**Background**

We sell equipment from a catalogue to small landscaping and building firms. They move soil, stone, logs and brushwood through garden gates and across ground where a wheelbarrow sinks. They need a battery-electric, radio-controlled tracked carrier with a tipping deck and four removable stakes, which one person can run while walking beside it. It is a mid-priced product: cost matters, but a breakdown on site costs the customer more.

**Goals**

- Carry 400 kg, centred on the deck and up to 250 mm above it.
- Drive at 2.5 km/h or more on the level. Work laden on 15° slopes, and turn on the spot laden on paving.
- Tip under power to at least 40° within 8 s. If the whole load sticks at full tip on level ground, the machine must stay upright.
- Let brushwood spread to 1 m wide at the top, held to 350 mm above the deck.
- Let a person of 100 kg reach over the load from behind.
- Drive for an hour at full rated power on one charge.
- With the power gone, let one person lower a raised deck, or lift an empty one and secure it for service.

**Constraints**

- 150 machines a year.
- Pass an 800 mm gate with the stakes off. Length at most 1100 mm, deck top at most 500 mm high, ground clearance at least 80 mm.
- Mass at most 300 kg, for a small trailer.
- 48 V supply and 1600 W of drive power in total.
- The deck takes our skip, whose base is 600 × 700 mm. Its M6 bolts stand 281 mm either side of centre, at 120, 380 and 620 mm from the front edge. Two more pass through the front edge, 178 mm either side of centre and 15 mm below the top.
- Outdoor use in rain, mud and frost.
- Emergency stop to EN ISO 13850. Losing the radio link must stop the machine.

**Design reasoning**

**Fitting between the gateposts**

I measure y rearwards from the deck's front edge and z up from the ground. With 400 kg aboard and an own mass of about 265 kg, the ground carries 665 kg, or 6.5 kN.

A 400 mm hull, two 150 mm tracks and 10 mm gaps make 720 mm. The hull's cover tops out at 377 mm. Buffers of 40, rails of 30 and a 3 mm sheet put the deck at 450 mm.

Brushwood needs stakes over a metre apart at the top. Straight stakes there would need sockets outside the gate width even with the stakes removed. I crank each stake 255 mm outward instead. The sockets then stay within 676 mm, and the tips stand 1129 mm apart inside.

**Staying upright when the load sticks**

The deck must tip forward about a hinge. A hinge under its middle would balance a centred load, but at 45° the front half would drop 350 × sin 45° = 247 mm, into the hull. The hinge goes under the front edge, at y 15, z 343.

At 45° a stuck load centred 250 mm above the deck lies at y −1. The machine would overturn about the front rollers, so their position matters most. At y 100 the load overturns with 3.92 kN × 0.101 m = 396 Nm. The machine's own centre, estimated at y 381 with the deck tipped, restores 2.6 kN × 0.281 m = 730 Nm. With the rollers at y 160 it would be 630 against 575 Nm, and the machine would go over.

**Lifting the deck**

Load and deck make about 1.4 kNm about the hinge. By hand that is 2 kN at the rear edge, so it needs power. A ram from y 626, z 238 to y 305, z 405 has a lever of 189 mm at the start and needs 7.5 kN. A load centred at y 600 raises that to 12.7 kN.

A screw actuator would avoid hoses, but a snagged load would stall it on its nut. A hydraulic ram can be given a relief valve. Bore 40 gives 19.6 kN at 156 bar, and the 210 mm stroke takes 6.8 s at 31 mm/s. A load-holding valve with a manual release lowers a dead machine's deck.

The lowering side has its own 40 bar relief, which limits the pull to 766 mm² × 4 MPa = 3.1 kN. Driven down against the service prop, the ram should load it with about 5.3 kN, against an estimated 12.8 kN that buckles it. Both are to be tested.

**Turning on paving**

The 11-tooth sprocket moves the track 11 × 48 = 528 mm a turn, an effective radius of 84 mm. Skidding 580 mm of track at friction 0.6 takes 84 Nm a side. Running drag, taken as a tenth of the weight, adds 27, so a spot turn needs 111 Nm. A 15° climb needs 97 Nm.

Each 800 W motor gives 2.55 Nm. Through 50:1 at 92 % that is 117 Nm, with 200 Nm at peak. At 4800 rpm the machine does 3.0 km/h.

Motor and brake are 200 mm long, and half the hull's inside width is 194. They cannot lie in line with the sprockets, so they lie lengthwise on right-angle hypoid gearboxes.

Peak track pull is 200 / 0.084 = 2.4 kN. A sprocket on the gearbox's own 25 mm shaft would hang 91 mm out, at about 140 MPa in bending from that pull alone. I give it a 30 mm shaft in two 6206 bearings in a housing outside the hull wall. The overhang falls to 37 mm and the stress to 33 MPa, and the gearbox passes only torque.

**Tracks without suspension**

At walking pace, three rigid rollers a side are enough. Each has two sealed 6204 bearings. Level and laden, a roller carries 1.1 kN; at full tip the front ones see about 3 kN. They hang between 8 mm plates, tied to the hull by 40 mm box beams. The idler runs in a sliding fork, and an M16 screw with a lock nut tensions the track.

**A ram outside, dry electrics inside**

The ram must pass through the hull's top. Sealing a swinging rod is hopeless in mud, so the ram stands in a welded well, open above and below. Dirt falls through. Two DN5 hoses enter through grommets and bow to follow the ram's 11° swing.

The rest of the hull is closed by one cover on sponge seals. Hooded fans blow air in ahead of the motors, and it leaves over the gearboxes. The battery sits in the nose, ahead of a bulkhead. Main leads lie in notches and open hooks, so the loom is laid in from above.

The battery holds 48 V × 45 Ah = 2.16 kWh. A latching stop button drops a relay that cuts the contactor, brake supply and valve; only the start button sets it again. Losing the radio has the same effect on the drives, and spring brakes hold.

**Steel for 150 a year**

This volume pays for no dies. Hull, frames and deck are laser-cut and folded sheet with sawn tube and bar, welded and painted. Most loaded parts of these are S355, and most covers and brackets S235. Wheels, shafts and hubs are turned. Pin bores are reamed in line after welding, because welding moves them. Sprockets are wear plate, which needs no hardening.

Tracks, gearmotors, ram, pump unit, battery, controllers, tilt sensor, bearings, seals, switches, lamps and label are bought.

**Building and opening it**

Weld and coat the hull. Fit the controllers and rear electrics, then pass the pump in through the battery's bay before the battery fills it. Pin the ram's foot, lower in the gearmotors and push the shaft cartridges in from outside. Rollers, forks and cover follow, then step and deck. The tracks are levered on last, over slack idlers.

For service, the ram's head pin draws out from the deck's left side. The 31 kg deck then lifts with about 150 N at its rear edge, and a prop screws to the hull at 45° or 60°.

**Against the brief**

- Carrying 400 kg: not shown. The deck, hinges and track frames, with their welds, must be worked out for jolts on rough ground, and a laden endurance run must follow.
- Gate: met, 720 mm of 800 with stakes off.
- Length: met, 990 mm of 1100, from y −125 to the folded step's heels at y 865.
- Deck height: met, 450 mm of 500. Clearance: met, 98 mm between the tracks, for 80.
- Mass: met by estimate, 265 kg of 300.
- Supply and power: met, 48 V and 2 × 800 W.
- Speed: met, 3.0 km/h for 2.5.
- Spot turn: not shown. Friction 0.6 is a guess, with only 5 % in hand. At 0.7 it needs 125 Nm, above the continuous rating but within peak. Before release, laden turns must be measured, and the time that motors and controllers can hold such a torque worked out. If it is too short, the gearboxes need a higher ratio, for which the speed leaves room.
- 15° slopes: climbing is met, at 97 Nm of 117 a side. Crossing and turning there are to be tested. So is descending: with the load 280 mm up, I estimate that an emergency stop at top speed pitches the machine over from about 17°. The manual must limit laden descents to 15°, but 2° in hand is too little at that speed. A tilt sensor on the control box's board therefore halves the top speed, to 1.5 km/h, on anything steeper than 5° downhill, and so quarters the energy of a stop. If the sensor falls silent, the lower limit stays on. The angle at which it then stays upright is to be tested.
- Tipping: met, 45° in 6.8 s, for 40° in 8 s.
- Stuck load: met on level ground, 396 Nm against 730. With the load centred 280 mm up, about 3.6° nose-down is enough to overturn it, and a solid block crossing the lip in one piece can also pitch it. A label on the deck's rear edge says to tip only on level ground or nose uphill. That is not enough, so staying upright in these two cases is missed: before release the machine needs a dump foot that stands on the ground just behind the tipped lip, out of the load's fall, before the deck can rise. Still to be worked out are how it folds clear of the ground for driving, how it meets uneven ground, what force it must bear, and what keeps the ram from lifting until it stands. Whether it pulls free of a heap as the machine backs away is to be tested. The model doesn't have this foot.
- Brushwood: met, 1129 mm wide for 1000, and 392 mm high for 350.
- Person behind: met for stability; the reach is to be tested. 100 kg on the folding step's edge gives 354 Nm about the rear rollers, against about 720 Nm.
- Skip: met, all eight holes are in the deck.
- One hour at full power: about 1.15 h at 85 % motor and controller efficiency; to be tested.
- Dead-machine lowering, lifting and propping: provided; hand forces to be tested.
- Radio loss, EN ISO 13850, rain, mud and frost: to be tested.
- Volume: met, the processes suit 150 a year. Cost: not costed; parts, welding and assembly must be priced before the design is frozen.

design.py (build123d, millimetres) builds the pieces and their assembly, and ends with product, the parts list, where each made piece names the folder of its shop programs. Its other words: bodies: what moves as one, the first standing still; joins: how the copies of a body hold; joints: a tree, each at 0 in the pose drawn; stops: copies that meet at the end of a range; loops: pins that close a linkage; couples: gears, screws, belts and cables; rolls: how it runs on the floor; cables: drawn only; order: each copy with the way it comes from, and how far; show: about six seconds of the product at work; along: threaded on before the wire is fixed; carries: the load of its use; yearly: how many are made in a year; spec: the ratings, loads, sizes and flows of such a product; drives: what moves each axis; tools: tool points with their payload. Part 1 of 4:

FILE: design.py
"""Radio-controlled tracked carrier with a tipping deck and four stakes.

x runs across the machine (+x is its left), y from the deck's front edge to the rear, z up from the ground.
"""

from math import acos, atan2, cos, degrees, dist, radians, sin, tan

from build123d import *


SIDES = (1, -1)
SHEET, PLATE, THICK_PLATE = 3, 8, 15
CLEAR = {3: 3.4, 4: 4.5, 5: 5.5, 6: 6.6, 8: 9, 10: 11, 12: 13, 16: 16.5}
LEAD_IN = 0.5

# Tracks
WIDTH, TRACK_W = 720, 150
TRACK_X = (WIDTH - TRACK_W) / 2
LINKS, BAND_T, CORD = 45, 11, 6
LUG_H, LUG_ROOT, LUG_DRAFT = 15, 8, 14
CROWN_W, EDGE_T, EDGE_LUG_H = 100, 7, 5
LUG_FOOT = [(10.5, 5), (30, 11), (52, 23), (74.5, 23), (74.5, 7), (52, -1), (44, -8), (44, -22), (24, -22), (21, -14), (10.5, -12)]
MOULD_SEAM_W, MOULD_SEAM_H = 2, 1
HORN_X, HORN_W, HORN_L, HORN_H = 20.5, 14, 24, 21
LINK_R, LINK_H = 8, 12  # steel links in the central channel
POCKET_W, POCKET_DEPTH = 20, 7  # between the links, where the sprocket's teeth enter the band

# Wheels
ROLLER_R, ROLLER_W, ROLLER_WAIST_R, ROLLER_GAP = 60, 87, 36, 58
ROLLER_Y0, ROLLER_PITCH = 100, 290  # the front roller is the tipping edge under the raised deck
ROLLER_YS = [ROLLER_Y0 + k * ROLLER_PITCH for k in range(3)]
ROLLER_Z = LUG_H + BAND_T + ROLLER_R
IDLER_Y, IDLER_Z, IDLER_R, IDLER_W = -35, 255, 51, 24
IDLER_HUB_R, IDLER_HUB_W = 32, 50
SPROCKET_Y, SPROCKET_Z, SPROCKET_R = 720, 241, 78  # to the track's inner face
TEETH, TOOTH_PLAY, TOOTH_LEAN, TOOTH_TIP_R = 11, 2.5, 10, 3
WHEEL_BEARING = (20, 28.6, 47, 14)  # 6204: bore, inner ring, outside, width
WHEEL_BORE, AXLE_COLLAR_D, SPACER_D, SPACER_L, AXLE_BOLT = 41, 26, 28, 9, 16
WHEEL_FLOAT = 0.5  # a wheel's second bearing stands off its shoulder, so that the axle bolt cannot preload the pair
PRESS, WHEEL_PRESS, BUSH_PRESS, KEY_PRESS, SLIP, RING_SLIDE = 0.01, 0.015, 0.05, 0.03, 0.04, 0.015  # k5 and K7, M7, s7, P9, f7, g6
STACK_PLAY = 0.4  # between two welded plates and what goes in between them; the bolt draws the plates in

# Track frames and tensioners
FRAME_GAP, FRAME_TOP, FRAME_BELLY, LOBE_R = 90, 165, 72, 52
BEAM, BEAM_WALL, OUTRIGGER_Y, BEAM_Y, SLOT_PLAY = 40, 4, 280, 560, 0.5
FORK_GAP, FORK_H, FORK_END_Y, FORK_WEB_T = 54, 40, 125, 25
FORK_SIDE_PLAY, FORK_TOP_PLAY = 0.9, 2.4  # which leave 0.5 in the bends of the guide
GUIDE_T, GUIDE_END_T, GUIDE_Y0, GUIDE_Y1 = 4, 16, 30, 165
PEDESTAL_W, PEDESTAL_Y0 = 102, 50
PEDESTAL_LAND = 5  # for the end plate's weld; the lock nut stands out beyond it, for its spanner
PEDESTAL_Y1 = GUIDE_Y1 + GUIDE_END_T + PEDESTAL_LAND
IDLER_NOTCH_W, IDLER_NOTCH_Y = 30, 64
TENSION_SCREW, TENSION_SCREW_L = 16, 90
GUIDE_W = FORK_GAP + 2 * (PLATE + FORK_SIDE_PLAY + GUIDE_T)
GUIDE_FLOOR = IDLER_Z - FORK_H / 2 - 0.1
GUIDE_TOP = IDLER_Z + FORK_H / 2 + FORK_TOP_PLAY + GUIDE_T
FRAME_X = TRACK_X + FRAME_GAP / 2

# Hull
HULL_W, SIDE_T, PAN_T, PAN_BEND_R, COVER_T = 400, 6, 5, 8, 4
HULL_X = HULL_W / 2
INNER_X = HULL_X - SIDE_T
NOSE_Y, TAIL_Y, BELLY_Z, HULL_TOP = 45, 800, 104, 373
BROW_Z, BROW_ANGLE = 315, 35
CHEEK_FRONT, CHEEK_REAR, KEEL_Z = 36, 832, 98
FLOOR_Z = BELLY_Z + PAN_T
BEAM_Z = FLOOR_Z + BEAM / 2
BEAM_WINDOWS = [(y, BEAM_Z + SLOT_PLAY / 2) for y in (OUTRIGGER_Y, BEAM_Y)]
LAMP_X, LAMP_Z, LAMP_D, LAMP_SCREWS = 75, 234, 70, 92
TRAY_SCREW_Z = 152
RIB_W, RIB_Z = 30, 304
TIE_Y, TIE_Z, TIE_H = 70, 142, 40
TIE_L = FRAME_X - FRAME_GAP - PLATE - HULL_X
COVER_SCREW_Y, COVER_SCREW_Z, BROW_SCREW_X, BROW_SCREW_UP = 658, 356, 180, 50
SEAL_STRIP, SEAL_GAP = (6, 3), 2  # sponge between the cover and the hull's rim
RIM_Z = HULL_TOP - SEAL_GAP
BLOCK, BLOCK_HOLES, SIDE_BLOCK_Y, COVER_HOLE = (20, 50, 25), 24, 287, 7.5
BLOCK_X, BLOCK_Y = INNER_X - BLOCK[0] / 2, COVER_SCREW_Y + BLOCK_HOLES / 2
TOP_SCREWS = [(s * BLOCK_X, y + BLOCK_HOLES / 2) for s in SIDES for y in (SIDE_BLOCK_Y, BLOCK_Y)]
BUFFER_X, BUFFER_D, BUFFER_STUD_L, BEARER = 175, 40, 16, (PLATE, 60, 20)
VENT_X, FAN_Y, OUTLET_Y = 135, 375, 747  # air is blown in ahead of the motors and leaves over the gearboxes
VENT_D, VENT_H, VENT_HOLE, VENT_SCREWS = 104, 28, 78, 90
DRAINS, DRAIN_D = [(s * 125, y) for s in SIDES for y in (72, 525, SPROCKET_Y)], 10  # ahead of the battery, and each side of the cross beam
AERIAL_AT = (-50, 728)
PANEL_Z = 328
PANEL_HOLES = {"isolator": (-62, 25), "stop": (-16, 22.5), "start": (26, 16.5), "charge": (64, 24)}  # x and hole
COVER_TOP = HULL_TOP + COVER_T

# The ram's well is open above and below: the ram, and what falls on it, stay outside the hull
WELL_W, WELL_Y0, WELL_Y1, WELL_KNEE_Y, WELL_DROP, WELL_MARGIN = 90, 329, 665, 549, 40, 9
WELL_X = WELL_W / 2 + SIDE_T
COVER_SLOT, COVER_SLOT_R = (WELL_W - 2, WELL_Y1 - WELL_Y0 - 2), 8
ROD_BEVEL, ROD_LAND = 25, 1  # on the slot's front edge: the rod stays clear when the deck presses its buffers
ROD_EDGE_Y, ROD_EDGE_Z, ROD_EDGE_W = (WELL_Y0 + WELL_Y1 - COVER_SLOT[1]) / 2, HULL_TOP + ROD_LAND, COVER_SLOT[0] - 2 * COVER_SLOT_R
CHUTE_Y, CHUTE = 622, (76, 65)
HOSE_X, HOSE_Z, HOSE_D, GROMMET_HOLE = 26, 192, 11, 24
BULKHEAD_Z, NOTCH_X, NOTCH_Z, NOTCH_W = 242, 76, 322, 36
HOOK_YS, HOOK_Z, HOOK = (450, 580), 305, (31, 20, 45)

# Track drives
DRIVE_BEARING = (30, 40, 62, 16)  # 6206
PILOT_D, PILOT_L, FLANGE_D, FLANGE_T, BARREL_D, HOUSING_L, HOUSING_BORE = 80, 2.5, 116, 12, 78, 64, 55
DRIVE_PCD, DRIVE_SCREWS, DRIVE_HOLE_L = 95, 8, 16
GEARBOX_SCREWS, HEAD_HOLE = (1, 5), 14  # these two hold the gearbox alone; the housing goes over their heads
BEARING_IN, BEARING_SPAN, SEAL_W = 4, 20, 7
SHAFT_IN_D, SHAFT_IN_L, COLLAR_D, COLLAR_L = 25, 110, 37, 6
KEY_W, KEY_H, KEY_DEPTH, KEY_SLOT = 8, 7, 4, 3.3  # DIN 6885
HUB_KEY_L, WHEEL_KEY_L = 40, 70
HUB_L, HUB_BOSS_L, HUB_FLANGE_D, HUB_PILOT_D, HUB_PCD, HUB_SCREWS = 56, 10, 88, 50, 68, 6
END_WASHER_D, END_WASHER_T, END_BOLT = 44, 5, 12
REDUCER_W, INPUT_RISE, INPUT_REACH, RATIO = 106, 63, 95, 50
MOTOR_SQUARE, MOTOR_PCD, MOTOR_PILOT_D = 100, 115, 95  # square servo flange 100
MOTOR_SHAFT_D, MOTOR_SHAFT_L, MOTOR_KEY = 19, 40, 6  # and its shaft
MOTOR_L, BRAKE_L, MOTOR_FLANGE_T, REDUCER_FLANGE_T = 160, 40, 8, 12
HUB_Z = BEARING_IN + 2 * DRIVE_BEARING[3] + BEARING_SPAN
HUB_SEAT = TRACK_X - THICK_PLATE / 2 - HULL_X - HUB_Z
SHAFT_END = HUB_Z + HUB_L - 1
SHAFT_START = BEARING_IN - COLLAR_L - SHAFT_IN_L
HUB_KEY_Z, WHEEL_KEY_Z = HUB_Z + HUB_L / 2, -SIDE_T - REDUCER_W / 2
REDUCER_X = INNER_X - REDUCER_W / 2
MOTOR_Y, MOTOR_Z = SPROCKET_Y - INPUT_REACH, SPROCKET_Z + INPUT_RISE

# Deck, hinge and ram
DECK_W, DECK_L, DECK_Z, DECK_EDGE = 600, 700, 450, 28
DECK_HOLES_X, DECK_HOLES_Y, EDGE_HOLE_X, EDGE_HOLE_DOWN = 281, (120, 380, 620), 178, 15
RAIL_X, RAIL_W, RAIL_H, RAIL_WALL, RAIL_INSET = 136, 40, 30, 3, 7
CROSS_TUBE_YS = (248, 360, 518, 660)
RECEIVER_WALL, SPIGOT_SCREW_X = 2, 250
HINGE_Y, HINGE_Z, HINGE_BOLT, HINGE_R, FORK_HEEL_Y = 15, 343, 16, 20, 80
BOSS_D, BOSS_L = 40, 32
BUSH_BORE, BUSH_D, BUSH_L, BUSH_FLANGE_D, BUSH_FLANGE_T = 22, 28, 12, 34, 3
SLEEVE_D, SLEEVE_L = BUSH_BORE - 0.1, RAIL_W - STACK_PLAY  # before its chrome
CROSS_PLATE_T, CROSS_PLATE_H = 4, 80
RAM_FOOT, RAM_HEAD = (626, 238), (305, 405)
RAM_BORE, RAM_ROD, RAM_STROKE, RAM_EYE_W, RAM_PIN_D, RAM_LUG_GAP, RAM_LUG_R = 40, 25, 210, 30, 20, 32, 23
TIP, SERVICE_TIP = 45, 60  # at the stroke's end 400 kg held on the deck, its centre up to 280 above it, cannot overturn the machine on level ground; by hand it opens further
PIN_HEAD_D, PIN_HEAD_T = 28, 4
PULL_PIN_END, PULL_PIN_NOSE, PULL_PIN_NECK, KEEPER_OFFSET = 195, 20, 14, 19.5
PROP_PIVOT, PROP_W, PROP_T, PROP_SCREW, PROP_LUG_T = (187, 420), 30, 6, 10, 10
PROP_X, PROP_FOOT = -HULL_X - 1, (SIDE_BLOCK_Y - BLOCK_HOLES / 2, HULL_TOP - BLOCK[2] / 2)
DECK_UNDER = DECK_Z - SHEET
RAIL_Z = DECK_UNDER - RAIL_H / 2
RAIL_UNDER = DECK_UNDER - RAIL_H
EDGE_Z = DECK_Z - DECK_EDGE
RAM_CLOSED = dist(RAM_FOOT, RAM_HEAD)
RAM_SLOPE = degrees(atan2(RAM_HEAD[1] - RAM_FOOT[1], RAM_FOOT[0] - RAM_HEAD[0]))
RAM_PIN_L = 2 * WELL_X + 0.5
HANGER_X = RAIL_X + RAIL_W / 2 + PLATE
RECEIVER_L = DECK_W / 2 - RAIL_X - RAIL_W / 2
FORK_LEAN = 3.5

# Stakes
STAKE_X, STAKE_YS, STAKE_D, STAKE_WALL = 322, (152, 518), 25, 4
STAKE_FOOT, STAKE_KNEE, STAKE_TIP, STAKE_CRANK, STAKE_BEND_R = 402, 672, 838, 255, 80
STAKE_HOLE_Z, STAKE_HOLE_PITCH = 437, 42
STAKE_HOLES = (7.2, 7.2, 6)  # the top one takes a lashing hook; it is too small for the screw, which would set the stake on the track
WING_SCREW, DOG_POINT = 10, (7, 5)  # the point stands in a hole, and the shoulder behind it clamps the stake
SOCKET_D, SOCKET_WALL, SOCKET_Z0, SOCKET_L = 32, 3, 392, 87
SPIGOT, SPIGOT_L, SPIGOT_START = 25, 96, 10

# Folding step
STEP_Y, STEP_Z, STEP_W, STEP_L = 815, 170, 380, 226
STEP_EYE_R, STEP_HEEL, STEP_TREAD_UP, STEP_TREAD_Y0, STEP_LIP = 13, 50, 11, 28, 26
STEP_WINDOW, STEP_BOLT, STEP_BUSH_D, STEP_COLLAR_D = (170, 66), 10, 14, 22
LATCH_X, LATCH_SCREWS, LATCH_RISE, LATCH_PIN_D, LATCH_THROW = -150, 30, 11, 8, 13
LATCH_PLAY, LATCH_HOLE_L, STEP_PLAY = 1, 6, 0.6
LATCH_Y = STEP_Y - STEP_TREAD_UP + STEP_LIP - 10
LATCH_Z = STEP_Z + STEP_L
EAR_TOP = 421
TREAD_W = STEP_W - 2 * SIDE_T

# Battery, pump and electrics
BATTERY, BATTERY_Y0, PAD_T = (320, 230, 180), 90, 5
BATTERY_Y = BATTERY_Y0 + BATTERY[1] / 2
BATTERY_Z = FLOOR_Z + SHEET + PAD_T
POST_X, POST_Y = 72, 80
STRAP_Y, STRAP_L, STRAP_FOOT, STRAP_SCREW = 176, 160, 27, (180, 55)
STRAP_PAD, STRAP_PAD_T, PAD_SQUEEZE = (130, 120), 8, 2.5
STRAP_TOP = BATTERY_Z + BATTERY[2] + STRAP_PAD_T - PAD_SQUEEZE + SHEET
TRAY_W, TRAY_WALL, TONGUE_W = 310, 40, 190
BOX, BOX_WALL, BOX_LID, BOX_FEET, BOX_POST, PORT_Z = (170, 130, 48), 3, 10, (76, 72), 12, 37
BOARD, BOARD_Y, BOARD_Z, BOARD_INSET, BOARD_HOLE_L = (132, 90, 1.6), 9, 9, 5, 7.2
REAR_PORTS = {"panel": -54, "pump": -30, "12 V": 30, "48 V": 54}
SIDE_PORTS, AERIAL_PORT = {"lamp": -14, "drive": 12, "brake": 38}, -40
PUMP_Y, PUMP_Z, PUMP_FEET, PUMP_FOOT_T = 440, 164, (66, 58), 5
CONTROLLER_Y, CONTROLLER_Z, CONTROLLER, CONTROLLER_FEET = 449, 172, (40, 144, 100), (84, 38)
PANEL_PLATE, PANEL_PLATE_Z, PANEL_PLATE_SCREWS = (156, 180), 208, (68, 82)
PANEL_UNITS = {  # x, z and the distance between the two screws
    "bus": (0, 164, 140), "contactor": (-38, 240, 62), "fuses": (38, 264, 62), "converter": (38, 220, 62)}
BUS_STUDS, BUS_ROWS = (-54, -18, 18, 54), 16
FUSE_TERMINALS, FUSE_NECK = (-20, -10, 0, 10, 20), (40, 24)  # the fuses are changed from outside, through the rear wall
PANEL_FACE, UNIT_FOOT_T = TAIL_Y - 2 * PAN_T, 4

# Standard screws: head diameter or width across flats, head height, key
SOCKET_HEAD = {4: (7, 4, 3), 5: (8.5, 5, 4), 6: (10, 6, 5), 8: (13, 8, 6), 16: (24, 16, 14)}
BUTTON_HEAD = {3: (5.7, 1.65, 2), 5: (9.5, 2.75, 3), 6: (10.5, 3.3, 4), 8: (14, 4.4, 5)}
HEX_HEAD = {8: (13, 5.3), 10: (16, 6.4), 12: (18, 7.5), 16: (24, 10)}
NUT = {8: (13, 6.8, 9.2), 10: (16, 8.4, 11.4), 16: (24, 14.8, 19.6)}
WASHER = {8: (8.4, 16, 1.6), 10: (10.5, 20, 2), 16: (17, 30, 3)}

UP = (Align.CENTER, Align.CENTER, Align.MIN)
DOWN = (Align.CENTER, Align.CENTER, Align.MAX)


def polar(centre, radius, angle):
    return (centre[0] + radius * cos(radians(angle)), centre[1] + radius * sin(radians(angle)))


def tangent_angle(a, ra, b, rb):
    """Direction of the normal to the line that touches two circles, on the left of the way from a to b."""
    return degrees(atan2(b[1] - a[1], b[0] - a[0]) + acos((ra - rb) / dist(a, b)))


def brow(up, out=0):
    """A point on the hull's leaning brow, measured up its slope and out from its face."""
    return polar(polar((NOSE_Y, BROW_Z), up, 90 - BROW_ANGLE), out, 180 - BROW_ANGLE)


def brow_y(z, out=0):
    return NOSE_Y + (z - BROW_Z) * tan(radians(BROW_ANGLE)) - out / cos(radians(BROW_ANGLE))


def wrapped(plane, circles):
    """The outline that a cord takes round circles (centre, radius), listed clockwise."""
    angles = [tangent_angle(*a, *b) for a, b in zip(circles, circles[1:] + circles[:1])]
    with BuildSketch(plane) as outline:
        with BuildLine():
            for k, (centre, radius) in enumerate(circles):
                if radius:
                    CenterArc(centre, radius, angles[k - 1], -((angles[k - 1] - angles[k]) % 360))
                Line(polar(centre, radius, angles[k]), polar(*circles[(k + 1) % len(circles)], angles[k]))
        make_face()
    return outline.sketch


def folded(plane, middle, thickness, inside=None):
    """The section of a folded sheet along its middle line; the inside radius is one thickness unless given."""
    with BuildSketch(plane) as section:
        with BuildLine():
            FilletPolyline(*middle, radius=(inside or thickness) + thickness / 2)
        trace(line_width=thickness)
    return section.sketch


def half_section(points):
    """The half section (radius, z) of a round piece."""
    with BuildSketch(Plane.XZ) as section:
        Polygon(*points, align=None)
    return section.sketch


def box_section(plane, width, height, wall):
    with BuildSketch(plane) as section:
        RectangleRounded(width, height, 1.5 * wall)
        RectangleRounded(width - 2 * wall, height - 2 * wall, 0.5 * wall, mode=Mode.SUBTRACT)
    return section.sketch


def break_rims(part, size, *diameters):
    """Chamfers the circular edges of those diameters that lie at the two ends of a round piece."""
    rims = part.edges().filter_by(GeomType.CIRCLE).group_by(Axis.Z)
    chamfer([e for e in rims[0] + rims[-1] if any(abs(2 * e.radius - d) < 0.1 for d in diameters)], size)


# ---------------------------------------------------------------- hull

def hull_side(ear):
    nose_top = (brow_y(RIM_Z, 9), RIM_Z)
    knee = (CHEEK_FRONT, RIM_Z - (nose_top[0] - CHEEK_FRONT) / tan(radians(BROW_ANGLE)))
    top = [(TAIL_Y + 2, RIM_Z), (TAIL_Y + 2, EAR_TOP), (CHEEK_REAR - 8, EAR_TOP), (CHEEK_REAR, EAR_TOP - 14)] if ear else [
        (CHEEK_REAR - 22, RIM_Z), (CHEEK_REAR, RIM_Z - 22)]
    with BuildPart() as side:
        with BuildSketch(Plane.YZ) as outline:
            Polygon((CHEEK_FRONT, KEEL_Z), knee, nose_top, *top, (CHEEK_REAR, KEEL_Z), align=None)
            fillet(outline.vertices().group_by(Axis.Y)[0], 14)
            fillet(outline.vertices().filter_by(lambda v: v.X > TAIL_Y and v.Y > PANEL_Z and v.Y != RIM_Z), 5)
            with Locations(*BEAM_WINDOWS):
                RectangleRounded(BEAM + SLOT_PLAY, BEAM + SLOT_PLAY, BEAM_WALL, mode=Mode.SUBTRACT)
            with Locations((SPROCKET_Y, SPROCKET_Z)):
                Circle(PILOT_D / 2 + 0.2, mode=Mode.SUBTRACT)
                with PolarLocations(DRIVE_PCD / 2, DRIVE_SCREWS, 180 / DRIVE_SCREWS):
                    Circle(CLEAR[8] / 2, mode=Mode.SUBTRACT)
            with Locations((CONTROLLER_Y, CONTROLLER_Z)), GridLocations(2 * CONTROLLER_FEET[0], 2 * CONTROLLER_FEET[1], 2, 2):
                Circle(5 / 2, mode=Mode.SUBTRACT)  # M5
            with Locations((COVER_SCREW_Y, COVER_SCREW_Z)):
                Circle(CLEAR[6] / 2, mode=Mode.SUBTRACT)
            with Locations((STEP_Y, STEP_Z)):
                Circle(CLEAR[STEP_BOLT] / 2, mode=Mode.SUBTRACT)
            if ear:
                with Locations((LATCH_Y, LATCH_Z + LATCH_RISE)):
                    Circle(LATCH_PIN_D / 2 + LATCH_PLAY, mode=Mode.SUBTRACT)
                with Locations(PROP_FOOT):
                    Circle(CLEAR[PROP_SCREW] / 2, mode=Mode.SUBTRACT)
        extrude(amount=SIDE_T / 2, both=True)
    return side.part


def make_left_hull_side():
    return hull_side(ear=False)


def make_right_hull_side():
    return hull_side(ear=True)


def brow_plane(out=0):
    """The brow's face: x across, y up the slope, z out."""
    return Plane((0, *brow(0, out)), x_dir=(1, 0, 0), z_dir=(0, *polar((0, 0), 1, 180 - BROW_ANGLE)))


def make_hull_pan():
    mid = PAN_T / 2
    knee_z = BROW_Z - mid * tan(radians(BROW_ANGLE / 2))
    middle = [brow(66, -mid), (NOSE_Y + mid, knee_z), (NOSE_Y + mid, BELLY_Z + mid), (TAIL_Y - mid, BELLY_Z + mid), (TAIL_Y - mid, RIM_Z)]
    with BuildPart() as pan:
        extrude(folded(Plane.YZ, middle, PAN_T, PAN_BEND_R), amount=INNER_X, both=True)
        with BuildSketch(Plane.XZ.offset(-NOSE_Y)):
            with Locations(*[(s * LAMP_X, LAMP_Z) for s in SIDES]):
                Circle(LAMP_D / 2 + 0.4)
                with GridLocations(0, LAMP_SCREWS, 1, 2):
                    Circle(CLEAR[8] / 2)
            with Locations(*[(s * LAMP_X, TRAY_SCREW_Z) for s in SIDES]):
                Circle(CLEAR[8] / 2)
        extrude(amount=-PAN_T, mode=Mode.SUBTRACT)
        with BuildSketch(brow_plane()):
            with Locations(*[(s * BROW_SCREW_X, BROW_SCREW_UP) for s in SIDES]):
                Circle(5 / 2)  # M5
        extrude(amount=-PAN_T, mode=Mode.SUBTRACT)
        with BuildSketch(Plane.XY.offset(BELLY_Z)):
            for y, (dx, dy) in ((STRAP_Y, STRAP_SCREW), (PUMP_Y, PUMP_FEET)):
                with Locations((0, y)), GridLocations(2 * dx, 2 * dy, 2, 2):
                    Circle(5 / 2)  # M5
            with Locations(*DRAINS):
                Circle(DRAIN_D / 2)
            with Locations((0, CHUTE_Y)):
                RectangleRounded(*CHUTE, 10)
        extrude(amount=PAN_T, mode=Mode.SUBTRACT)
        with BuildSketch(Plane.XZ.offset(-TAIL_Y)):
            for x, d in PANEL_HOLES.values():
                with Locations((x, PANEL_Z)):
                    Circle(d / 2)
            with Locations(PANEL_UNITS["fuses"][:2]):
                RectangleRounded(FUSE_NECK[0] + 1, FUSE_NECK[1] + 1, 3)
            with Locations((0, PANEL_PLATE_Z)), GridLocations(2 * PANEL_PLATE_SCREWS[0], 2 * PANEL_PLATE_SCREWS[1], 2, 2):
                Circle(5 / 2)  # M5
        extrude(amount=PAN_T, mode=Mode.SUBTRACT)
    return pan.part


def make_nose_rib():  # leads the pull of the hinge lugs into the hull sides
    with BuildPart() as rib:
        Box(2 * INNER_X, RIB_W, PLATE)
    return rib.part


def make_frame_tie():  # ties the track frame's nose to the hull, just behind the front wall
    with BuildPart() as tie:
        Box(TIE_L, PLATE, TIE_H)
    return tie.part


def make_cross_beam():
    with BuildPart() as beam:
        extrude(box_section(Plane.YZ, BEAM, BEAM, BEAM_WALL), amount=FRAME_X, both=True)
    return beam.part


OUTRIGGER_L = FRAME_X - INNER_X + SIDE_T


def make_outrigger():
    with BuildPart() as outrigger:
        extrude(box_section(Plane.YZ, BEAM, BEAM, BEAM_WALL), amount=OUTRIGGER_L / 2, both=True)
    return outrigger.part


def track_plate(windows):
    first, last = ROLLER_YS[0], ROLLER_YS[-1]
    nose, tail = first - LOBE_R, last + LOBE_R
    with BuildPart() as plate:
        with BuildSketch(Plane.YZ) as outline:
            Polygon((nose, FRAME_TOP), (nose, ROLLER_Z), (first, FRAME_BELLY), (last, FRAME_BELLY), (tail, ROLLER_Z), (tail, FRAME_TOP), align=None)
            fillet(outline.vertices().group_by(Axis.Y)[-1].sort_by(Axis.X)[-1], 45)
            with Locations(*[(y, ROLLER_Z) for y in ROLLER_YS]):
                Circle(LOBE_R)
            fillet(outline.vertices().filter_by_position(Axis.Y, FRAME_BELLY - 1, FRAME_BELLY + 1), 15)
            with Locations(*[(y, ROLLER_Z) for y in ROLLER_YS]):
                Circle(CLEAR[AXLE_BOLT] / 2, mode=Mode.SUBTRACT)
            if windows:
                with Locations(*BEAM_WINDOWS):
                    RectangleRounded(BEAM + SLOT_PLAY, BEAM + SLOT_PLAY, BEAM_WALL, mode=Mode.SUBTRACT)
        extrude(amount=PLATE / 2, both=True)
    return plate.part


def make_inner_track_plate():
    return track_plate(windows=True)


def make_outer_track_plate():
    return track_plate(windows=False)


def tensioner_channel(width, foot, top, y0, y1):
    x, z = (width - GUIDE_T) / 2, top - GUIDE_T / 2
    with BuildPart() as channel:
        extrude(folded(Plane.XZ.offset(-y1), [(-x, foot), (-x, z), (x, z), (x, foot)], GUIDE_T), amount=y1 - y0, dir=(0, -1, 0))
        with BuildSketch(Plane.XY.offset(top)):
            with Locations((0, y0)):
                RectangleRounded(IDLER_NOTCH_W, 2 * (IDLER_NOTCH_Y - y0), 5)
        extrude(amount=-GUIDE_T, mode=Mode.SUBTRACT)
    return channel.part


def make_tensioner_pedestal():
    return tensioner_channel(PEDESTAL_W, FRAME_TOP, GUIDE_FLOOR, PEDESTAL_Y0, PEDESTAL_Y1)


def make_tensioner_guide():
    return tensioner_channel(GUIDE_W, GUIDE_FLOOR, GUIDE_TOP, GUIDE_Y0, GUIDE_Y1)


def make_tensioner_end():
    with BuildPart() as end:
        with BuildSketch(Plane.XZ) as outline:
            with Locations((0, GUIDE_FLOOR - IDLER_Z)):
                Rectangle(GUIDE_W - GUIDE_T, GUIDE_TOP - GUIDE_FLOOR - GUIDE_T / 2, align=(Align.CENTER, Align.MIN))
            fillet(outline.vertices().group_by(Axis.Y)[-1], 6)
            Circle(TENSION_SCREW / 2, mode=Mode.SUBTRACT)  # M16
        extrude(amount=-GUIDE_END_T)
    return end.part


def make_hinge_lug():
    boss = (HINGE_Y, HINGE_Z)
    with BuildPart() as lug:
        with BuildSketch(Plane.YZ):
            Polygon((NOSE_Y, 250), (NOSE_Y, BROW_Z), brow(30), polar(boss, BOSS_D / 2, 40), polar(boss, BOSS_D / 2, 235), (NOSE_Y - 8, 250), align=None)
            with Locations(boss):
                Circle(BOSS_D / 2, mode=Mode.SUBTRACT)
        extrude(amount=PLATE / 2, both=True)
    return lug.part


def make_hinge_boss():
    with BuildPart() as boss:
        Cylinder(BOSS_D / 2, BOSS_L)
        Hole(BUSH_D / 2)
        break_rims(boss, LEAD_IN, BOSS_D, BUSH_D)
    return boss.part


def well_floor(y, down=0):
    """A point on the middle of the well's floor, which runs under the closed ram."""
    return y, RAM_FOOT[1] + (RAM_FOOT[0] - y) * tan(radians(RAM_SLOPE)) - (WELL_DROP + down) / cos(radians(RAM_SLOPE))


def make_well_side():  # carries the ram's foot
    beam_front, beam_rear, beam_top, rear = BEAM_Y - BEAM / 2, BEAM_Y + BEAM / 2, FLOOR_Z + BEAM, WELL_Y1 + WELL_MARGIN
    with BuildPart() as side:
        with BuildSketch(Plane.YZ):
            Polygon((WELL_Y0, RIM_Z), well_floor(WELL_Y0, WELL_MARGIN), well_floor(beam_front, WELL_MARGIN), (beam_front, beam_top),
                    (beam_rear, beam_top), (beam_rear, FLOOR_Z), (rear, FLOOR_Z), (rear, RIM_Z), align=None)
            with Locations(RAM_FOOT):
                Circle(RAM_PIN_D / 2, mode=Mode.SUBTRACT)
        extrude(amount=SIDE_T / 2, both=True)
    return side.part


def make_well_floor():
    middle = [well_floor(WELL_Y0 + SHEET / 2 * sin(radians(RAM_SLOPE))), well_floor(WELL_KNEE_Y), (WELL_KNEE_Y, FLOOR_Z + BEAM)]
    with BuildPart() as floor:
        extrude(folded(Plane.YZ, middle, SHEET), amount=WELL_W / 2, both=True)
        with BuildSketch(Plane.XZ.offset(-WELL_KNEE_Y)):
            with Locations(*[(s * HOSE_X, HOSE_Z) for s in SIDES]):
                Circle(GROMMET_HOLE / 2)
        extrude(amount=SHEET, both=True, mode=Mode.SUBTRACT)
    return floor.part


def make_well_back():
    with BuildPart() as back:
        Box(WELL_W, SHEET, RIM_Z - FLOOR_Z, align=(Align.CENTER, Align.MIN, Align.MIN))
    return back.part


def notch(width, top):
    """A cable notch, open above, about the centre of its round bottom."""
    with BuildSketch(Plane.XZ) as outline:
        Circle(width / 2)
        Rectangle(width, top, align=(Align.CENTER, Align.MIN))
    return outline.sketch


def make_bulkhead():  # closes and carries the well's front end, and screens the battery from the motors
    with BuildPart() as bulkhead:
        with Locations((0, 0, BULKHEAD_Z)):
            Box(2 * INNER_X, PAN_T, RIM_Z - BULKHEAD_Z, align=UP)
        for s in SIDES:
            extrude(Pos(s * NOTCH_X, 0, NOTCH_Z) * notch(NOTCH_W, RIM_Z - NOTCH_Z), amount=PAN_T, both=True, mode=Mode.SUBTRACT)
    return bulkhead.part


def make_cable_guide():  # an open hook on the well's side: the loom is laid in from above
    reach, width, height = HOOK
    mid = SHEET / 2
    with BuildPart() as guide:
        extrude(folded(Plane.XZ, [(0, mid), (reach - mid, mid), (reach - mid, height)], SHEET), amount=width / 2, both=True)
    return guide.part


COVER_FLAT_Y = brow_y(HULL_TOP + COVER_T / 2, COVER_T / 2) + 6
VENTS = [(s * VENT_X, y) for y in (FAN_Y, OUTLET_Y) for s in SIDES]


def folded_cover():
    mid, lip_start = COVER_T / 2, 42
    z = HULL_TOP + mid
    with BuildPart() as cover:
        extrude(folded(Plane.YZ, [brow(lip_start, mid), (brow_y(z, mid), z), (TAIL_Y, z)], COVER_T), amount=INNER_X - 1, both=True)
        with Locations((0, COVER_FLAT_Y, HULL_TOP)):
            Box(HULL_W, TAIL_Y - COVER_FLAT_Y, COVER_T, align=(Align.CENTER, Align.MIN, Align.MIN))
        with BuildSketch(Plane.XY.offset(HULL_TOP)):
            with Locations((0, (WELL_Y0 + WELL_Y1) / 2)):
                RectangleRounded(*COVER_SLOT, COVER_SLOT_R)
            with Locations(*TOP_SCREWS):
                Circle(COVER_HOLE / 2)
            with Locations(*[(s * BUFFER_X, STAKE_YS[1]) for s in SIDES]):
                Circle(CLEAR[8] / 2)
            with Locations(AERIAL_AT):
                Circle(CLEAR[12] / 2)
            with Locations(*VENTS):
                Circle(VENT_HOLE / 2)
                with GridLocations(VENT_SCREWS, 0, 2, 1):
                    Circle(4 / 2)  # M4
        extrude(amount=COVER_T, mode=Mode.SUBTRACT)
        with BuildSketch(brow_plane()):
            with Locations(*[(s * BROW_SCREW_X, BROW_SCREW_UP) for s in SIDES]):
                Circle(CLEAR[6] / 2)
        extrude(amount=COVER_T, mode=Mode.SUBTRACT)
    return cover.part


def make_hull_cover():
    run = (COVER_TOP - ROD_EDGE_Z) / tan(radians(ROD_BEVEL))
    with BuildPart() as cover:
        add(folded_cover())
        with BuildSketch(Plane.YZ):  # bevel under the ram's rod
            Polygon((ROD_EDGE_Y, ROD_EDGE_Z), (ROD_EDGE_Y, COVER_TOP), (ROD_EDGE_Y - run, COVER_TOP), align=None)
        extrude(amount=ROD_EDGE_W / 2, both=True, mode=Mode.SUBTRACT)
    return cover.part


def make_cover_bearer():  # takes a buffer's load past the seal
    with BuildPart() as bearer:
        Box(*BEARER, align=DOWN)
    return bearer.part


def make_side_block():  # for a cover screw and, on the right, the prop's screw
    with BuildPart() as block:
        Box(*BLOCK, align=DOWN)
        with Locations((0, BLOCK_HOLES / 2)):
            Hole(6 / 2)  # M6
        with Locations(Plane((0, -BLOCK_HOLES / 2, -BLOCK[2] / 2), z_dir=(1, 0, 0))):
            Hole(PROP_SCREW / 2)  # M10
    return block.part


def make_cover_block():  # screwed on, so that the gearmotor can pass
    with BuildPart() as block:
        Box(*BLOCK, align=DOWN)
        with Locations((0, BLOCK_HOLES / 2)):
            Hole(6 / 2)  # M6
        with Locations(Plane((0, -BLOCK_HOLES / 2, COVER_SCREW_Z - HULL_TOP), z_dir=(1, 0, 0))):
            Hole(6 / 2)  # M6
    return block.part


# ---------------------------------------------------------------- running gear

def belt_outline(plane, out):
    """The track's line round its wheels, at a distance out from its inner face."""
    return wrapped(plane, [((IDLER_Y, IDLER_Z), IDLER_R + LINK_H + out), ((SPROCKET_Y, SPROCKET_Z), SPROCKET_R + out),
                           ((ROLLER_YS[-1], ROLLER_Z), ROLLER_R + out), ((ROLLER_YS[0], ROLLER_Z), ROLLER_R + out)])


def link_places():
    """One place for each link on the track's inner face: x across, y along the track, z outward."""
    cord = belt_outline(Plane.YZ, CORD).face().outer_wire()
    first = cord.param_at_point((0, SPROCKET_Y + SPROCKET_R + CORD, SPROCKET_Z))
    way = -1 if (cord % first).Z > 0 else 1
    places = []
    for k in range(LINKS):
        u = (first + way * k / LINKS) % 1
        outward = Vector(way, 0, 0).cross(cord % u)
        places.append(Location(Plane(cord @ u - outward * CORD, x_dir=(1, 0, 0), z_dir=outward)))
    return places


def make_track():
    with BuildPart() as lugs:
        with BuildSketch(Plane.XY.offset(BAND_T - LUG_ROOT)):
            Polygon(*LUG_FOOT[::-1], align=None)
        extrude(amount=LUG_H + LUG_ROOT, taper=LUG_DRAFT)
        with BuildSketch(Plane.XZ):
            Polygon((CROWN_W / 2, BAND_T + LUG_H), (TRACK_W / 2, BAND_T + EDGE_LUG_H), (TRACK_W / 2, BAND_T + LUG_H), align=None)
        extrude(amount=HORN_L, both=True, mode=Mode.SUBTRACT)
        mirror(about=Plane.YZ)
    with BuildPart() as link:
        for z, size in ((3, (HORN_W, HORN_L)), (-HORN_H, (HORN_W / 2, HORN_L / 3))):
            with BuildSketch(Plane((HORN_X, 0, z))):
                Rectangle(*size)
        loft(ruled=True)
        mirror(about=Plane.YZ)
        with BuildSketch(Plane.YZ):
            with Locations((0, LINK_R - LINK_H)):
                Circle(LINK_R)
                Rectangle(2 * LINK_R, LINK_H - LINK_R + POCKET_DEPTH + 1, align=(Align.CENTER, Align.MIN))
        extrude(amount=HORN_X - 2, both=True)
    with BuildPart() as track:
        extrude(belt_outline(Plane.YZ, BAND_T), amount=TRACK_W / 2, both=True)
        for edge in (0, -1):
            face = track.faces().sort_by(Axis.X)[edge]
            chamfer(face.edges(), BAND_T - EDGE_T, (TRACK_W - CROWN_W) / 2, reference=face)
        extrude(belt_outline(Plane.YZ, BAND_T + MOULD_SEAM_H), amount=MOULD_SEAM_W / 2, both=True)
        extrude(belt_outline(Plane.YZ, POCKET_DEPTH), amount=POCKET_W / 2, both=True, mode=Mode.SUBTRACT)
        extrude(belt_outline(Plane.YZ, 0), amount=TRACK_W / 2, both=True, mode=Mode.SUBTRACT)
        add([part.moved(place) for place in link_places() for part in (lugs.part, link.part)])
        split(bisect_by=Plane.XY)  # the lugs lie flat on the ground
    return track.part


ROLLER_SHOULDER = (FRAME_GAP - STACK_PLAY) / 2 - SPACER_L - WHEEL_BEARING[3]
IDLER_SHOULDER = (FORK_GAP - STACK_PLAY) / 2 - SPACER_L - WHEEL_BEARING[3]


def wheel_bore(half_width, collar):
    """Half of a wheel's bore, from its face in to its middle."""
    seat, shoulder = (WHEEL_BEARING[2] - WHEEL_PRESS) / 2, collar - WHEEL_FLOAT / 2
    return [(seat + 1, half_width), (seat, half_width - 1), (seat, shoulder), (WHEEL_BORE / 2, shoulder), (WHEEL_BORE / 2, 0)]


def roller_rim():
    edge, gap = ROLLER_W / 2, ROLLER_GAP / 2
    return [(ROLLER_WAIST_R, 0), (ROLLER_WAIST_R, gap), (ROLLER_R, gap), (ROLLER_R, edge - 2), (ROLLER_R - 2, edge)]


def make_roller():
    with BuildPart() as roller:
        revolve(half_section(roller_rim() + wheel_bore(ROLLER_W / 2, ROLLER_SHOULDER)), Axis.Z)
        mirror(about=Plane.XY)
    return roller.part


def idler_rim():
    edge, hub = IDLER_W / 2, IDLER_HUB_W / 2
    return [(IDLER_R, 0), (IDLER_R, edge - 3), (IDLER_R - 3, edge), (IDLER_HUB_R + 3, edge), (IDLER_HUB_R, edge + 3),
            (IDLER_HUB_R, hub - 1), (IDLER_HUB_R - 1, hub)]


def make_idler():
    with BuildPart() as idler:
        revolve(half_section(idler_rim() + wheel_bore(IDLER_HUB_W / 2, IDLER_SHOULDER)), Axis.Z)
        mirror(about=Plane.XY)
    return idler.part


def axle_outside(gap, shoulder):
    """Half of an axle sleeve, from its middle out; it ends short of the plates, so that the bolt clamps the inner rings."""
    seat, end = (WHEEL_BEARING[0] - RING_SLIDE) / 2, gap / 2 - 1
    return [(AXLE_COLLAR_D / 2, 0), (AXLE_COLLAR_D / 2, shoulder), (seat, shoulder), (seat, end - LEAD_IN), (seat - LEAD_IN, end)]


def axle(gap, shoulder):
    outside, bore = axle_outside(gap, shoulder), CLEAR[AXLE_BOLT] / 2
    with BuildPart() as sleeve:
        revolve(half_section(outside + [(bore, outside[-1][1]), (bore, 0)]), Axis.Z)
        mirror(about=Plane.XY)
    return sleeve.part


def make_roller_axle():
    return axle(FRAME_GAP, ROLLER_SHOULDER)


def make_idler_axle():
    return axle(FORK_GAP, IDLER_SHOULDER)


def ring(outside, bore, length):
    with BuildPart() as piece:
        Cylinder(outside / 2, length, align=UP)
        Hole(bore / 2)
        break_rims(piece, LEAD_IN, outside)
    return piece.part


SPACER_BORE, SHAFT_SPACER_BORE = WHEEL_BEARING[0] + 0.2, DRIVE_BEARING[0] + 0.2


def make_axle_spacer():
    return ring(SPACER_D, SPACER_BORE, SPACER_L)


def make_fork_arm():
    with BuildPart() as arm:
        with BuildSketch(Plane.YZ):
            Circle(FORK_H / 2)
            Rectangle(FORK_END_Y - IDLER_Y, FORK_H, align=(Align.MIN, Align.CENTER))
            Circle(CLEAR[AXLE_BOLT] / 2, mode=Mode.SUBTRACT)
        extrude(amount=PLATE / 2, both=True)
    return arm.part


FORK_WEB_H = FORK_H - 10


def make_fork_web():
    with BuildPart() as web:
        Box(FORK_GAP, FORK_WEB_T, FORK_WEB_H)
    return web.part


def make_sprocket():  # the links lie on its roots, and its teeth reach between them to the line of the cords
    tip, seat, flank = SPROCKET_R + CORD, SPROCKET_R - LINK_H + LINK_R, 2 * LINK_R
    mouth = TOOTH_PLAY + LINK_R + flank * tan(radians(TOOTH_LEAN))
    with BuildPart() as sprocket:
        with BuildSketch() as outline:
            Circle(tip)
            gap = wrapped(Plane.XY, [((0, -TOOTH_PLAY), LINK_R), ((0, TOOTH_PLAY), LINK_R), ((flank, mouth), 0), ((flank, -mouth), 0)])
            with PolarLocations(seat, TEETH):
                add(gap, mode=Mode.SUBTRACT)
            fillet(outline.vertices().filter_by(lambda v: dist((v.X, v.Y), (0, 0)) > SPROCKET_R), TOOTH_TIP_R)
            Circle(HUB_PILOT_D / 2 + 0.15, mode=Mode.SUBTRACT)
            with PolarLocations(HUB_PCD / 2, HUB_SCREWS, 180 / HUB_SCREWS):
                Circle(CLEAR[8] / 2, mode=Mode.SUBTRACT)
        extrude(amount=THICK_PLATE)
    return sprocket.part


def hub_outside():
    boss, flange, pilot = DRIVE_BEARING[1] / 2, HUB_FLANGE_D / 2, HUB_PILOT_D / 2
    return [(boss - 1, 0), (boss, 1), (boss, HUB_BOSS_L), (flange - LEAD_IN, HUB_BOSS_L), (flange, HUB_BOSS_L + LEAD_IN), (flange, HUB_SEAT - LEAD_IN),
            (flange - LEAD_IN, HUB_SEAT), (pilot, HUB_SEAT), (pilot, HUB_L - 1), (pilot - 1, HUB_L)]


def make_sprocket_hub():
    bore = DRIVE_BEARING[0] / 2
    with BuildPart() as hub:
        revolve(half_section(hub_outside() + [(bore, HUB_L), (bore, 0)]), Axis.Z)
        break_rims(hub, LEAD_IN, 2 * bore)
        Box(bore + KEY_SLOT, KEY_W, HUB_L, align=(Align.MIN, Align.CENTER, Align.MIN), mode=Mode.SUBTRACT)
        with PolarLocations(HUB_PCD / 2, HUB_SCREWS, 180 / HUB_SCREWS):
            Hole(8 / 2)  # M8
    return hub.part


def shaft_outside():
    """From the reducer's end to the sprocket's; z = 0 is the hull's outer face."""
    inner, seat, hub, collar = (SHAFT_IN_D - SLIP) / 2, (DRIVE_BEARING[0] + PRESS) / 2, (DRIVE_BEARING[0] - SLIP) / 2, COLLAR_D / 2
    return [(inner - 1, SHAFT_START), (inner, SHAFT_START + 1), (inner, BEARING_IN - COLLAR_L), (collar, BEARING_IN - COLLAR_L), (collar, BEARING_IN),
            (seat, BEARING_IN), (seat, HUB_Z - 1), (hub, HUB_Z), (hub, SHAFT_END - 1), (hub - 1, SHAFT_END)]


KEYWAYS = [(SHAFT_IN_D / 2, WHEEL_KEY_Z, WHEEL_KEY_L), (DRIVE_BEARING[0] / 2, HUB_KEY_Z, HUB_KEY_L)]
END_THREAD_L, END_HOLE_L = 30, 36


def tapped_hole(size, pitch, thread, depth):
    """The half section of a blind tapped hole, down from z = 0."""
    core = round(size - pitch, 1) / 2
    return [(0, 0), (size / 2, 0), (size / 2, -thread), (core, -thread), (core, -depth), (0, -depth - core * tan(radians(20)))]

def make_drive_shaft():
    with BuildPart() as shaft:
        revolve(half_section([(0, SHAFT_START)] + shaft_outside() + [(0, SHAFT_END)]), Axis.Z)
        revolve(Pos(0, 0, SHAFT_END) * half_section(tapped_hole(END_BOLT, 1.75, END_THREAD_L, END_HOLE_L)), Axis.Z, mode=Mode.SUBTRACT)
        for radius, z, length in KEYWAYS:
            with BuildSketch(Plane.YZ.offset(radius - KEY_DEPTH)):
                with Locations((0, z)):
                    SlotOverall(length, KEY_W - KEY_PRESS, rotation=90)
            extrude(amount=KEY_H, mode=Mode.SUBTRACT)
    return shaft.part


def housing_outside():
    pilot, flange, barrel = (PILOT_D - 2 * SLIP) / 2, FLANGE_D / 2, BARREL_D / 2
    return [(pilot - LEAD_IN, -PILOT_L), (pilot, LEAD_IN - PILOT_L), (pilot, 0), (flange - 1, 0), (flange, 1), (flange, FLANGE_T - 1),
            (flange - 1, FLANGE_T), (barrel, FLANGE_T), (barrel, HOUSING_L - 2), (barrel - 2, HOUSING_L)]


def housing_inside():
    seat, first = (DRIVE_BEARING[2] - PRESS) / 2, BEARING_IN + DRIVE_BEARING[3]
    return [(seat + 1, HOUSING_L), (seat, HOUSING_L - 1), (seat, first + BEARING_SPAN), (HOUSING_BORE / 2, first + BEARING_SPAN),
            (HOUSING_BORE / 2, first), (seat, first), (seat, 1 - PILOT_L), (seat + 1, -PILOT_L)]


def make_bearing_housing():
    with BuildPart() as housing:
        revolve(half_section(housing_outside() + housing_inside()), Axis.Z)
        for k, at in enumerate(bolt_circle(DRIVE_PCD, DRIVE_SCREWS, 0)):
            with Locations(at):
                Hole((HEAD_HOLE if k in GEARBOX_SCREWS else CLEAR[8]) / 2)
    return housing.part


def make_shaft_spacer():
    return ring(COLLAR_D, SHAFT_SPACER_BORE, BEARING_SPAN)


def make_end_washer():
    return ring(END_WASHER_D, CLEAR[END_BOLT], END_WASHER_T)


# ---------------------------------------------------------------- deck and stakes

def make_deck():
    mid, bend, seam = SHEET / 2, 2 * SHEET, 0.4
    x, z = DECK_W / 2 - mid, DECK_Z - mid
    with BuildPart() as deck:
        extrude(folded(Plane.YZ, [(mid, EDGE_Z), (mid, z), (DECK_L - mid, z), (DECK_L - mid, EDGE_Z)], SHEET), amount=DECK_W / 2 - bend, both=True)
        extrude(folded(Plane.XZ.offset(-DECK_L / 2), [(-x, EDGE_Z), (-x, z), (x, z), (x, EDGE_Z)], SHEET), amount=DECK_L / 2 - bend, both=True)
        with Locations((0, DECK_L / 2, EDGE_Z)):  # the edges meet at the corners, under a bend relief that the weld fills
            with GridLocations(0, DECK_L - SHEET, 1, 2):
                Box(DECK_W, SHEET, DECK_EDGE - bend, align=UP)
            with GridLocations(DECK_W - SHEET, 0, 2, 1):
                Box(SHEET, DECK_L - 2 * (SHEET + seam), DECK_EDGE - bend, align=UP)
        with Locations(*[(s * DECK_W / 2, y, DECK_Z) for s in SIDES for y in STAKE_YS]):
            Box(2 * bend + 2, RAIL_H + SLOT_PLAY, DECK_EDGE, align=DOWN, mode=Mode.SUBTRACT)
        with Locations(*[(s * DECK_HOLES_X, y, DECK_Z) for s in SIDES for y in DECK_HOLES_Y]):
            Hole(CLEAR[6] / 2, SHEET)  # for the skip's bolts
        with Locations(Plane.XZ), Locations(*[(s * EDGE_HOLE_X, DECK_Z - EDGE_HOLE_DOWN) for s in SIDES]):
            Hole(CLEAR[6] / 2, SHEET)
    return deck.part


RAIL_L, CROSS_TUBE_L = DECK_L - 2 * RAIL_INSET, 2 * RAIL_X - RAIL_W


def make_deck_rail():
    with BuildPart() as rail:
        extrude(box_section(Plane.XZ, RAIL_W, RAIL_H, RAIL_WALL), amount=RAIL_L / 2, both=True)
    return rail.part


def make_cross_tube():
    with BuildPart() as tube:
        extrude(box_section(Plane.YZ, RAIL_W, RAIL_H, RAIL_WALL), amount=CROSS_TUBE_L / 2, both=True)
    return tube.part


RECEIVER_HOLE = SPIGOT_SCREW_X - (DECK_W - RECEIVER_L) / 2


def make_stake_receiver():
    with BuildPart() as receiver:
        extrude(box_section(Plane.YZ, RAIL_H, RAIL_H, RECEIVER_WALL), amount=RECEIVER_L / 2, both=True)
        with Locations((RECEIVER_HOLE, 0, -RAIL_H / 2)):
            Cylinder(CLEAR[8] / 2, RECEIVER_WALL, align=UP, mode=Mode.SUBTRACT)
    return receiver.part


def make_fork_plate():
    top = DECK_UNDER - 8
    with BuildPart() as plate:
        with BuildSketch(Plane.YZ):
            add(wrapped(Plane.XY, [((0, EDGE_Z - 0.5), 0), ((FORK_HEEL_Y, EDGE_Z - 0.5), 0), ((HINGE_Y, HINGE_Z), HINGE_R)]))
            with Locations((SHEET + 0.5, EDGE_Z - 0.5)):
                Rectangle(FORK_HEEL_Y - SHEET - 0.5, top - EDGE_Z, align=Align.MIN)
            with Locations((HINGE_Y, HINGE_Z)):
                Circle(HINGE_BOLT / 2 + 0.1, mode=Mode.SUBTRACT)
        extrude(amount=PLATE / 2, both=True)
    return plate.part


def make_hinge_sleeve():  # clamped in the fork by its bolt, it turns in the bushes
    return ring(SLEEVE_D, CLEAR[HINGE_BOLT], SLEEVE_L)


def make_cross_plate():
    with BuildPart() as plate:
        with BuildSketch(Plane.XZ):
            Rectangle(CROSS_TUBE_L - 2 * PLATE, CROSS_PLATE_H, align=(Align.CENTER, Align.MAX))
        extrude(amount=-CROSS_PLATE_T)
    return plate.part


def make_ram_head_lug():
    front, rear = CROSS_TUBE_YS[0] + RAIL_W / 2, CROSS_TUBE_YS[1] - RAIL_W / 2
    with BuildPart() as lug:
        with BuildSketch(Plane.YZ):
            add(wrapped(Plane.XY, [((front, RAIL_UNDER), 0), ((front, DECK_UNDER), 0), ((rear, DECK_UNDER), 0), ((rear, RAIL_UNDER), 0), (RAM_HEAD, RAM_LUG_R)]))
            with Locations(RAM_HEAD):
                Circle(RAM_PIN_D / 2, mode=Mode.SUBTRACT)
        extrude(amount=PLATE / 2, both=True)
    return lug.part


PIN_THREAD_L, PIN_HOLE_L = 18, 23


def pin_outside():
    shank, head = RAM_PIN_D / 2 - 0.1, PIN_HEAD_D / 2
    return [(head, -PIN_HEAD_T), (head, 0), (shank, 0), (shank, RAM_PIN_L - 1), (shank - 1, RAM_PIN_L)]


def make_ram_pin():
    with BuildPart() as pin:
        revolve(half_section([(0, -PIN_HEAD_T)] + pin_outside() + [(0, RAM_PIN_L)]), Axis.Z)
        revolve(Pos(0, 0, RAM_PIN_L) * half_section(tapped_hole(8, 1.25, PIN_THREAD_L, PIN_HOLE_L)), Axis.Z, mode=Mode.SUBTRACT)
    return pin.part


def pull_pin_outside():
    """From its nose to its grip; z is measured from the ram's middle."""
    bar, shank, neck, lug = RAM_PIN_D / 2, RAM_PIN_D / 2 - 0.1, PULL_PIN_NECK / 2, RAM_LUG_GAP / 2 + PLATE + 1
    grooves = [(HANGER_X - 0.5, HANGER_X + 2.5), (PULL_PIN_END - 20, PULL_PIN_END - 5)]  # for the keeper, and for two fingers
    return [(3, -lug - PULL_PIN_NOSE), (shank, -lug), (shank, lug), (bar, lug + 1),
            *[point for a, b in grooves for point in ((bar, a), (neck, a), (neck, b), (bar, b))], (bar, PULL_PIN_END - 1), (bar - 1, PULL_PIN_END)]


def make_pull_pin():  # the ram's head pin: drawn from the deck's left side, it lets the deck be lifted by hand
    outside = pull_pin_outside()
    with BuildPart() as pin:
        revolve(half_section([(0, outside[0][1]), *outside, (0, PULL_PIN_END)]), Axis.Z)
    return pin.part


KEEPER_AT = (RAM_HEAD[0] - KEEPER_OFFSET, RAM_HEAD[1])


def make_pin_hanger():  # guides the pull pin and carries its keeper
    margin = RAM_PIN_D / 2 + PLATE + 1
    with BuildPart() as hanger:
        with BuildSketch(Plane.YZ):
            with Locations((KEEPER_AT[0] - 14, RAM_HEAD[1] - margin)):
                RectangleRounded(14 + KEEPER_OFFSET + margin, RAIL_Z + 8 - RAM_HEAD[1] + margin, 6, align=Align.MIN)
            with Locations(RAM_HEAD):
                Circle((RAM_PIN_D + SLOT_PLAY) / 2, mode=Mode.SUBTRACT)
            with Locations(KEEPER_AT):
                Circle(8 / 2, mode=Mode.SUBTRACT)  # M8
        extrude(amount=-PLATE)
    return hanger.part


def tipped(point, angle):
    """Where a point (y, z) of the deck lies when the deck is tipped."""
    y, z = point[0] - HINGE_Y, point[1] - HINGE_Z
    return polar((HINGE_Y, HINGE_Z), dist((y, z), (0, 0)), degrees(atan2(z, y)) + angle)


PROP_HOLES = [round(dist(tipped(PROP_PIVOT, angle), PROP_FOOT)) for angle in (TIP, SERVICE_TIP)]
PROP_LUG_L = DECK_UNDER - PROP_PIVOT[1] + PROP_W / 2
PROP_LUG_W = PROP_PIVOT[0] + PROP_W / 2 - STAKE_YS[0] - RAIL_H / 2  # the pivot's lug reaches the stake receiver, which takes the prop's thrust


def make_service_prop():  # swings down from the deck and is screwed to the hull's side; stowed, the same screw holds it up
    with BuildPart() as prop:
        with BuildSketch(Plane.YZ):
            with Locations((PROP_HOLES[-1] / 2, 0)):
                SlotCenterToCenter(PROP_HOLES[-1], PROP_W)
            Circle(STEP_BUSH_D / 2 + 0.2, mode=Mode.SUBTRACT)
            with Locations(*[(y, 0) for y in PROP_HOLES]):
                Circle(CLEAR[PROP_SCREW] / 2, mode=Mode.SUBTRACT)
        extrude(amount=-PROP_T)
    return prop.part


def make_prop_lug():  # about its hole
    with BuildPart() as lug:
        with Locations((0, PROP_W / 2, -PROP_W / 2)):
            Box(PROP_LUG_T, PROP_LUG_W, PROP_LUG_L, align=(Align.MIN, Align.MAX, Align.MIN))
        with Locations(Plane.YZ):
            Hole(PROP_SCREW / 2)  # M10
    return lug.part


def stake(hand):
    """Cranked toward +x; its holes, through one wall, face +y or -y."""
    with BuildPart() as tube:
        with BuildLine(Plane.XZ):
            FilletPolyline((0, 0), (0, STAKE_KNEE - STAKE_FOOT), (STAKE_CRANK, STAKE_KNEE - STAKE_FOOT), (STAKE_CRANK, STAKE_TIP - STAKE_FOOT), radius=STAKE_BEND_R)
        with BuildSketch():
            Circle(STAKE_D / 2)
            Circle(STAKE_D / 2 - STAKE_WALL, mode=Mode.SUBTRACT)
        sweep()
        with BuildSketch(Plane.XZ):
            for k, d in enumerate(STAKE_HOLES):
                with Locations((0, STAKE_HOLE_Z - STAKE_FOOT + k * STAKE_HOLE_PITCH)):
                    Circle(d / 2)
        extrude(amount=-hand * STAKE_D, mode=Mode.SUBTRACT)
    return tube.part


def make_stake_a():
    return stake(1)


def make_stake_b():
    return stake(-1)


def make_socket():
    with BuildPart() as socket:
        Cylinder(SOCKET_D / 2, SOCKET_L, align=UP)
        Hole(SOCKET_D / 2 - SOCKET_WALL)
        with BuildSketch(Plane.XZ):
            with Locations((0, STAKE_HOLE_Z - SOCKET_Z0)):
                Circle(WING_SCREW / 2)  # M10, tapped through its nut so that the screw is held right up to the stake
        extrude(amount=-SOCKET_D, mode=Mode.SUBTRACT)
    return socket.part


def make_spigot():
    """About the socket's axis; it runs toward -x."""
    with BuildPart() as spigot:
        with BuildSketch(Plane.YZ.offset(-SPIGOT_START)):
            RectangleRounded(SPIGOT, SPIGOT, 1)
        extrude(amount=-SPIGOT_L)
        Hole(SOCKET_D / 2)
        with Locations((SPIGOT_SCREW_X - STAKE_X, 0)):
            Hole(8 / 2)  # M8
    return spigot.part


# ---------------------------------------------------------------- step: drawn lowered, about its hinge

def make_step_arm():
    heel = TAIL_Y - STEP_Y
    with BuildPart() as arm:
        with BuildSketch(Plane.YZ):
            add(wrapped(Plane.XY, [((0, 0), STEP_EYE_R), ((STEP_L, STEP_EYE_R), 0), ((STEP_L, STEP_TREAD_UP - STEP_LIP), 0),
                                   ((10, -STEP_HEEL), 0), ((heel, -STEP_HEEL), 0), ((heel, 15 - STEP_HEEL), 0)]))
            Circle(STEP_BUSH_D / 2 + 0.2, mode=Mode.SUBTRACT)
        extrude(amount=SIDE_T / 2, both=True)
    return arm.part


def make_step_tread():
    mid = SHEET / 2
    y0, y1, z, low = STEP_TREAD_Y0 + mid, STEP_L - mid, STEP_TREAD_UP - mid, STEP_TREAD_UP - STEP_LIP
    with BuildPart() as tread:
        extrude(folded(Plane.YZ, [(y0, low), (y0, z), (y1, z), (y1, low)], SHEET), amount=TREAD_W / 2, both=True)
        with BuildSketch(Plane.XY.offset(STEP_TREAD_UP)):
            with Locations((0, PANEL_Z - STEP_Z)):
                RectangleRounded(*STEP_WINDOW, 12)
            with Locations(*[(s * 135, (y0 + y1) / 2) for s in SIDES]), GridLocations(0, 30, 1, 6):
                SlotOverall(60, 10)
        extrude(amount=-SHEET, mode=Mode.SUBTRACT)
        with BuildSketch(Plane.XZ.offset(-STEP_L)):
            with Locations((LATCH_X, STEP_Y - LATCH_Y)), GridLocations(LATCH_SCREWS, 0, 2, 1):
                Circle(CLEAR[4] / 2)
        extrude(amount=SHEET, mode=Mode.SUBTRACT)
    return tread.part


STEP_COLLAR_T = INNER_X - STEP_W / 2 - STEP_PLAY
STEP_BUSH_L = STEP_COLLAR_T + SIDE_T + 2 * STEP_PLAY


def step_bush_outside():
    shank, collar = STEP_BUSH_D / 2, STEP_COLLAR_D / 2
    return [(collar, 0), (collar, STEP_COLLAR_T), (shank, STEP_COLLAR_T), (shank, STEP_BUSH_L - 0.3), (shank - 0.3, STEP_BUSH_L)]


STEP_BUSH_BORE = STEP_BOLT + 0.2


def make_step_bush():
    with BuildPart() as bush:
        revolve(half_section(step_bush_outside() + [(STEP_BUSH_BORE / 2, STEP_BUSH_L), (STEP_BUSH_BORE / 2, 0)]), Axis.Z)
    return bush.part
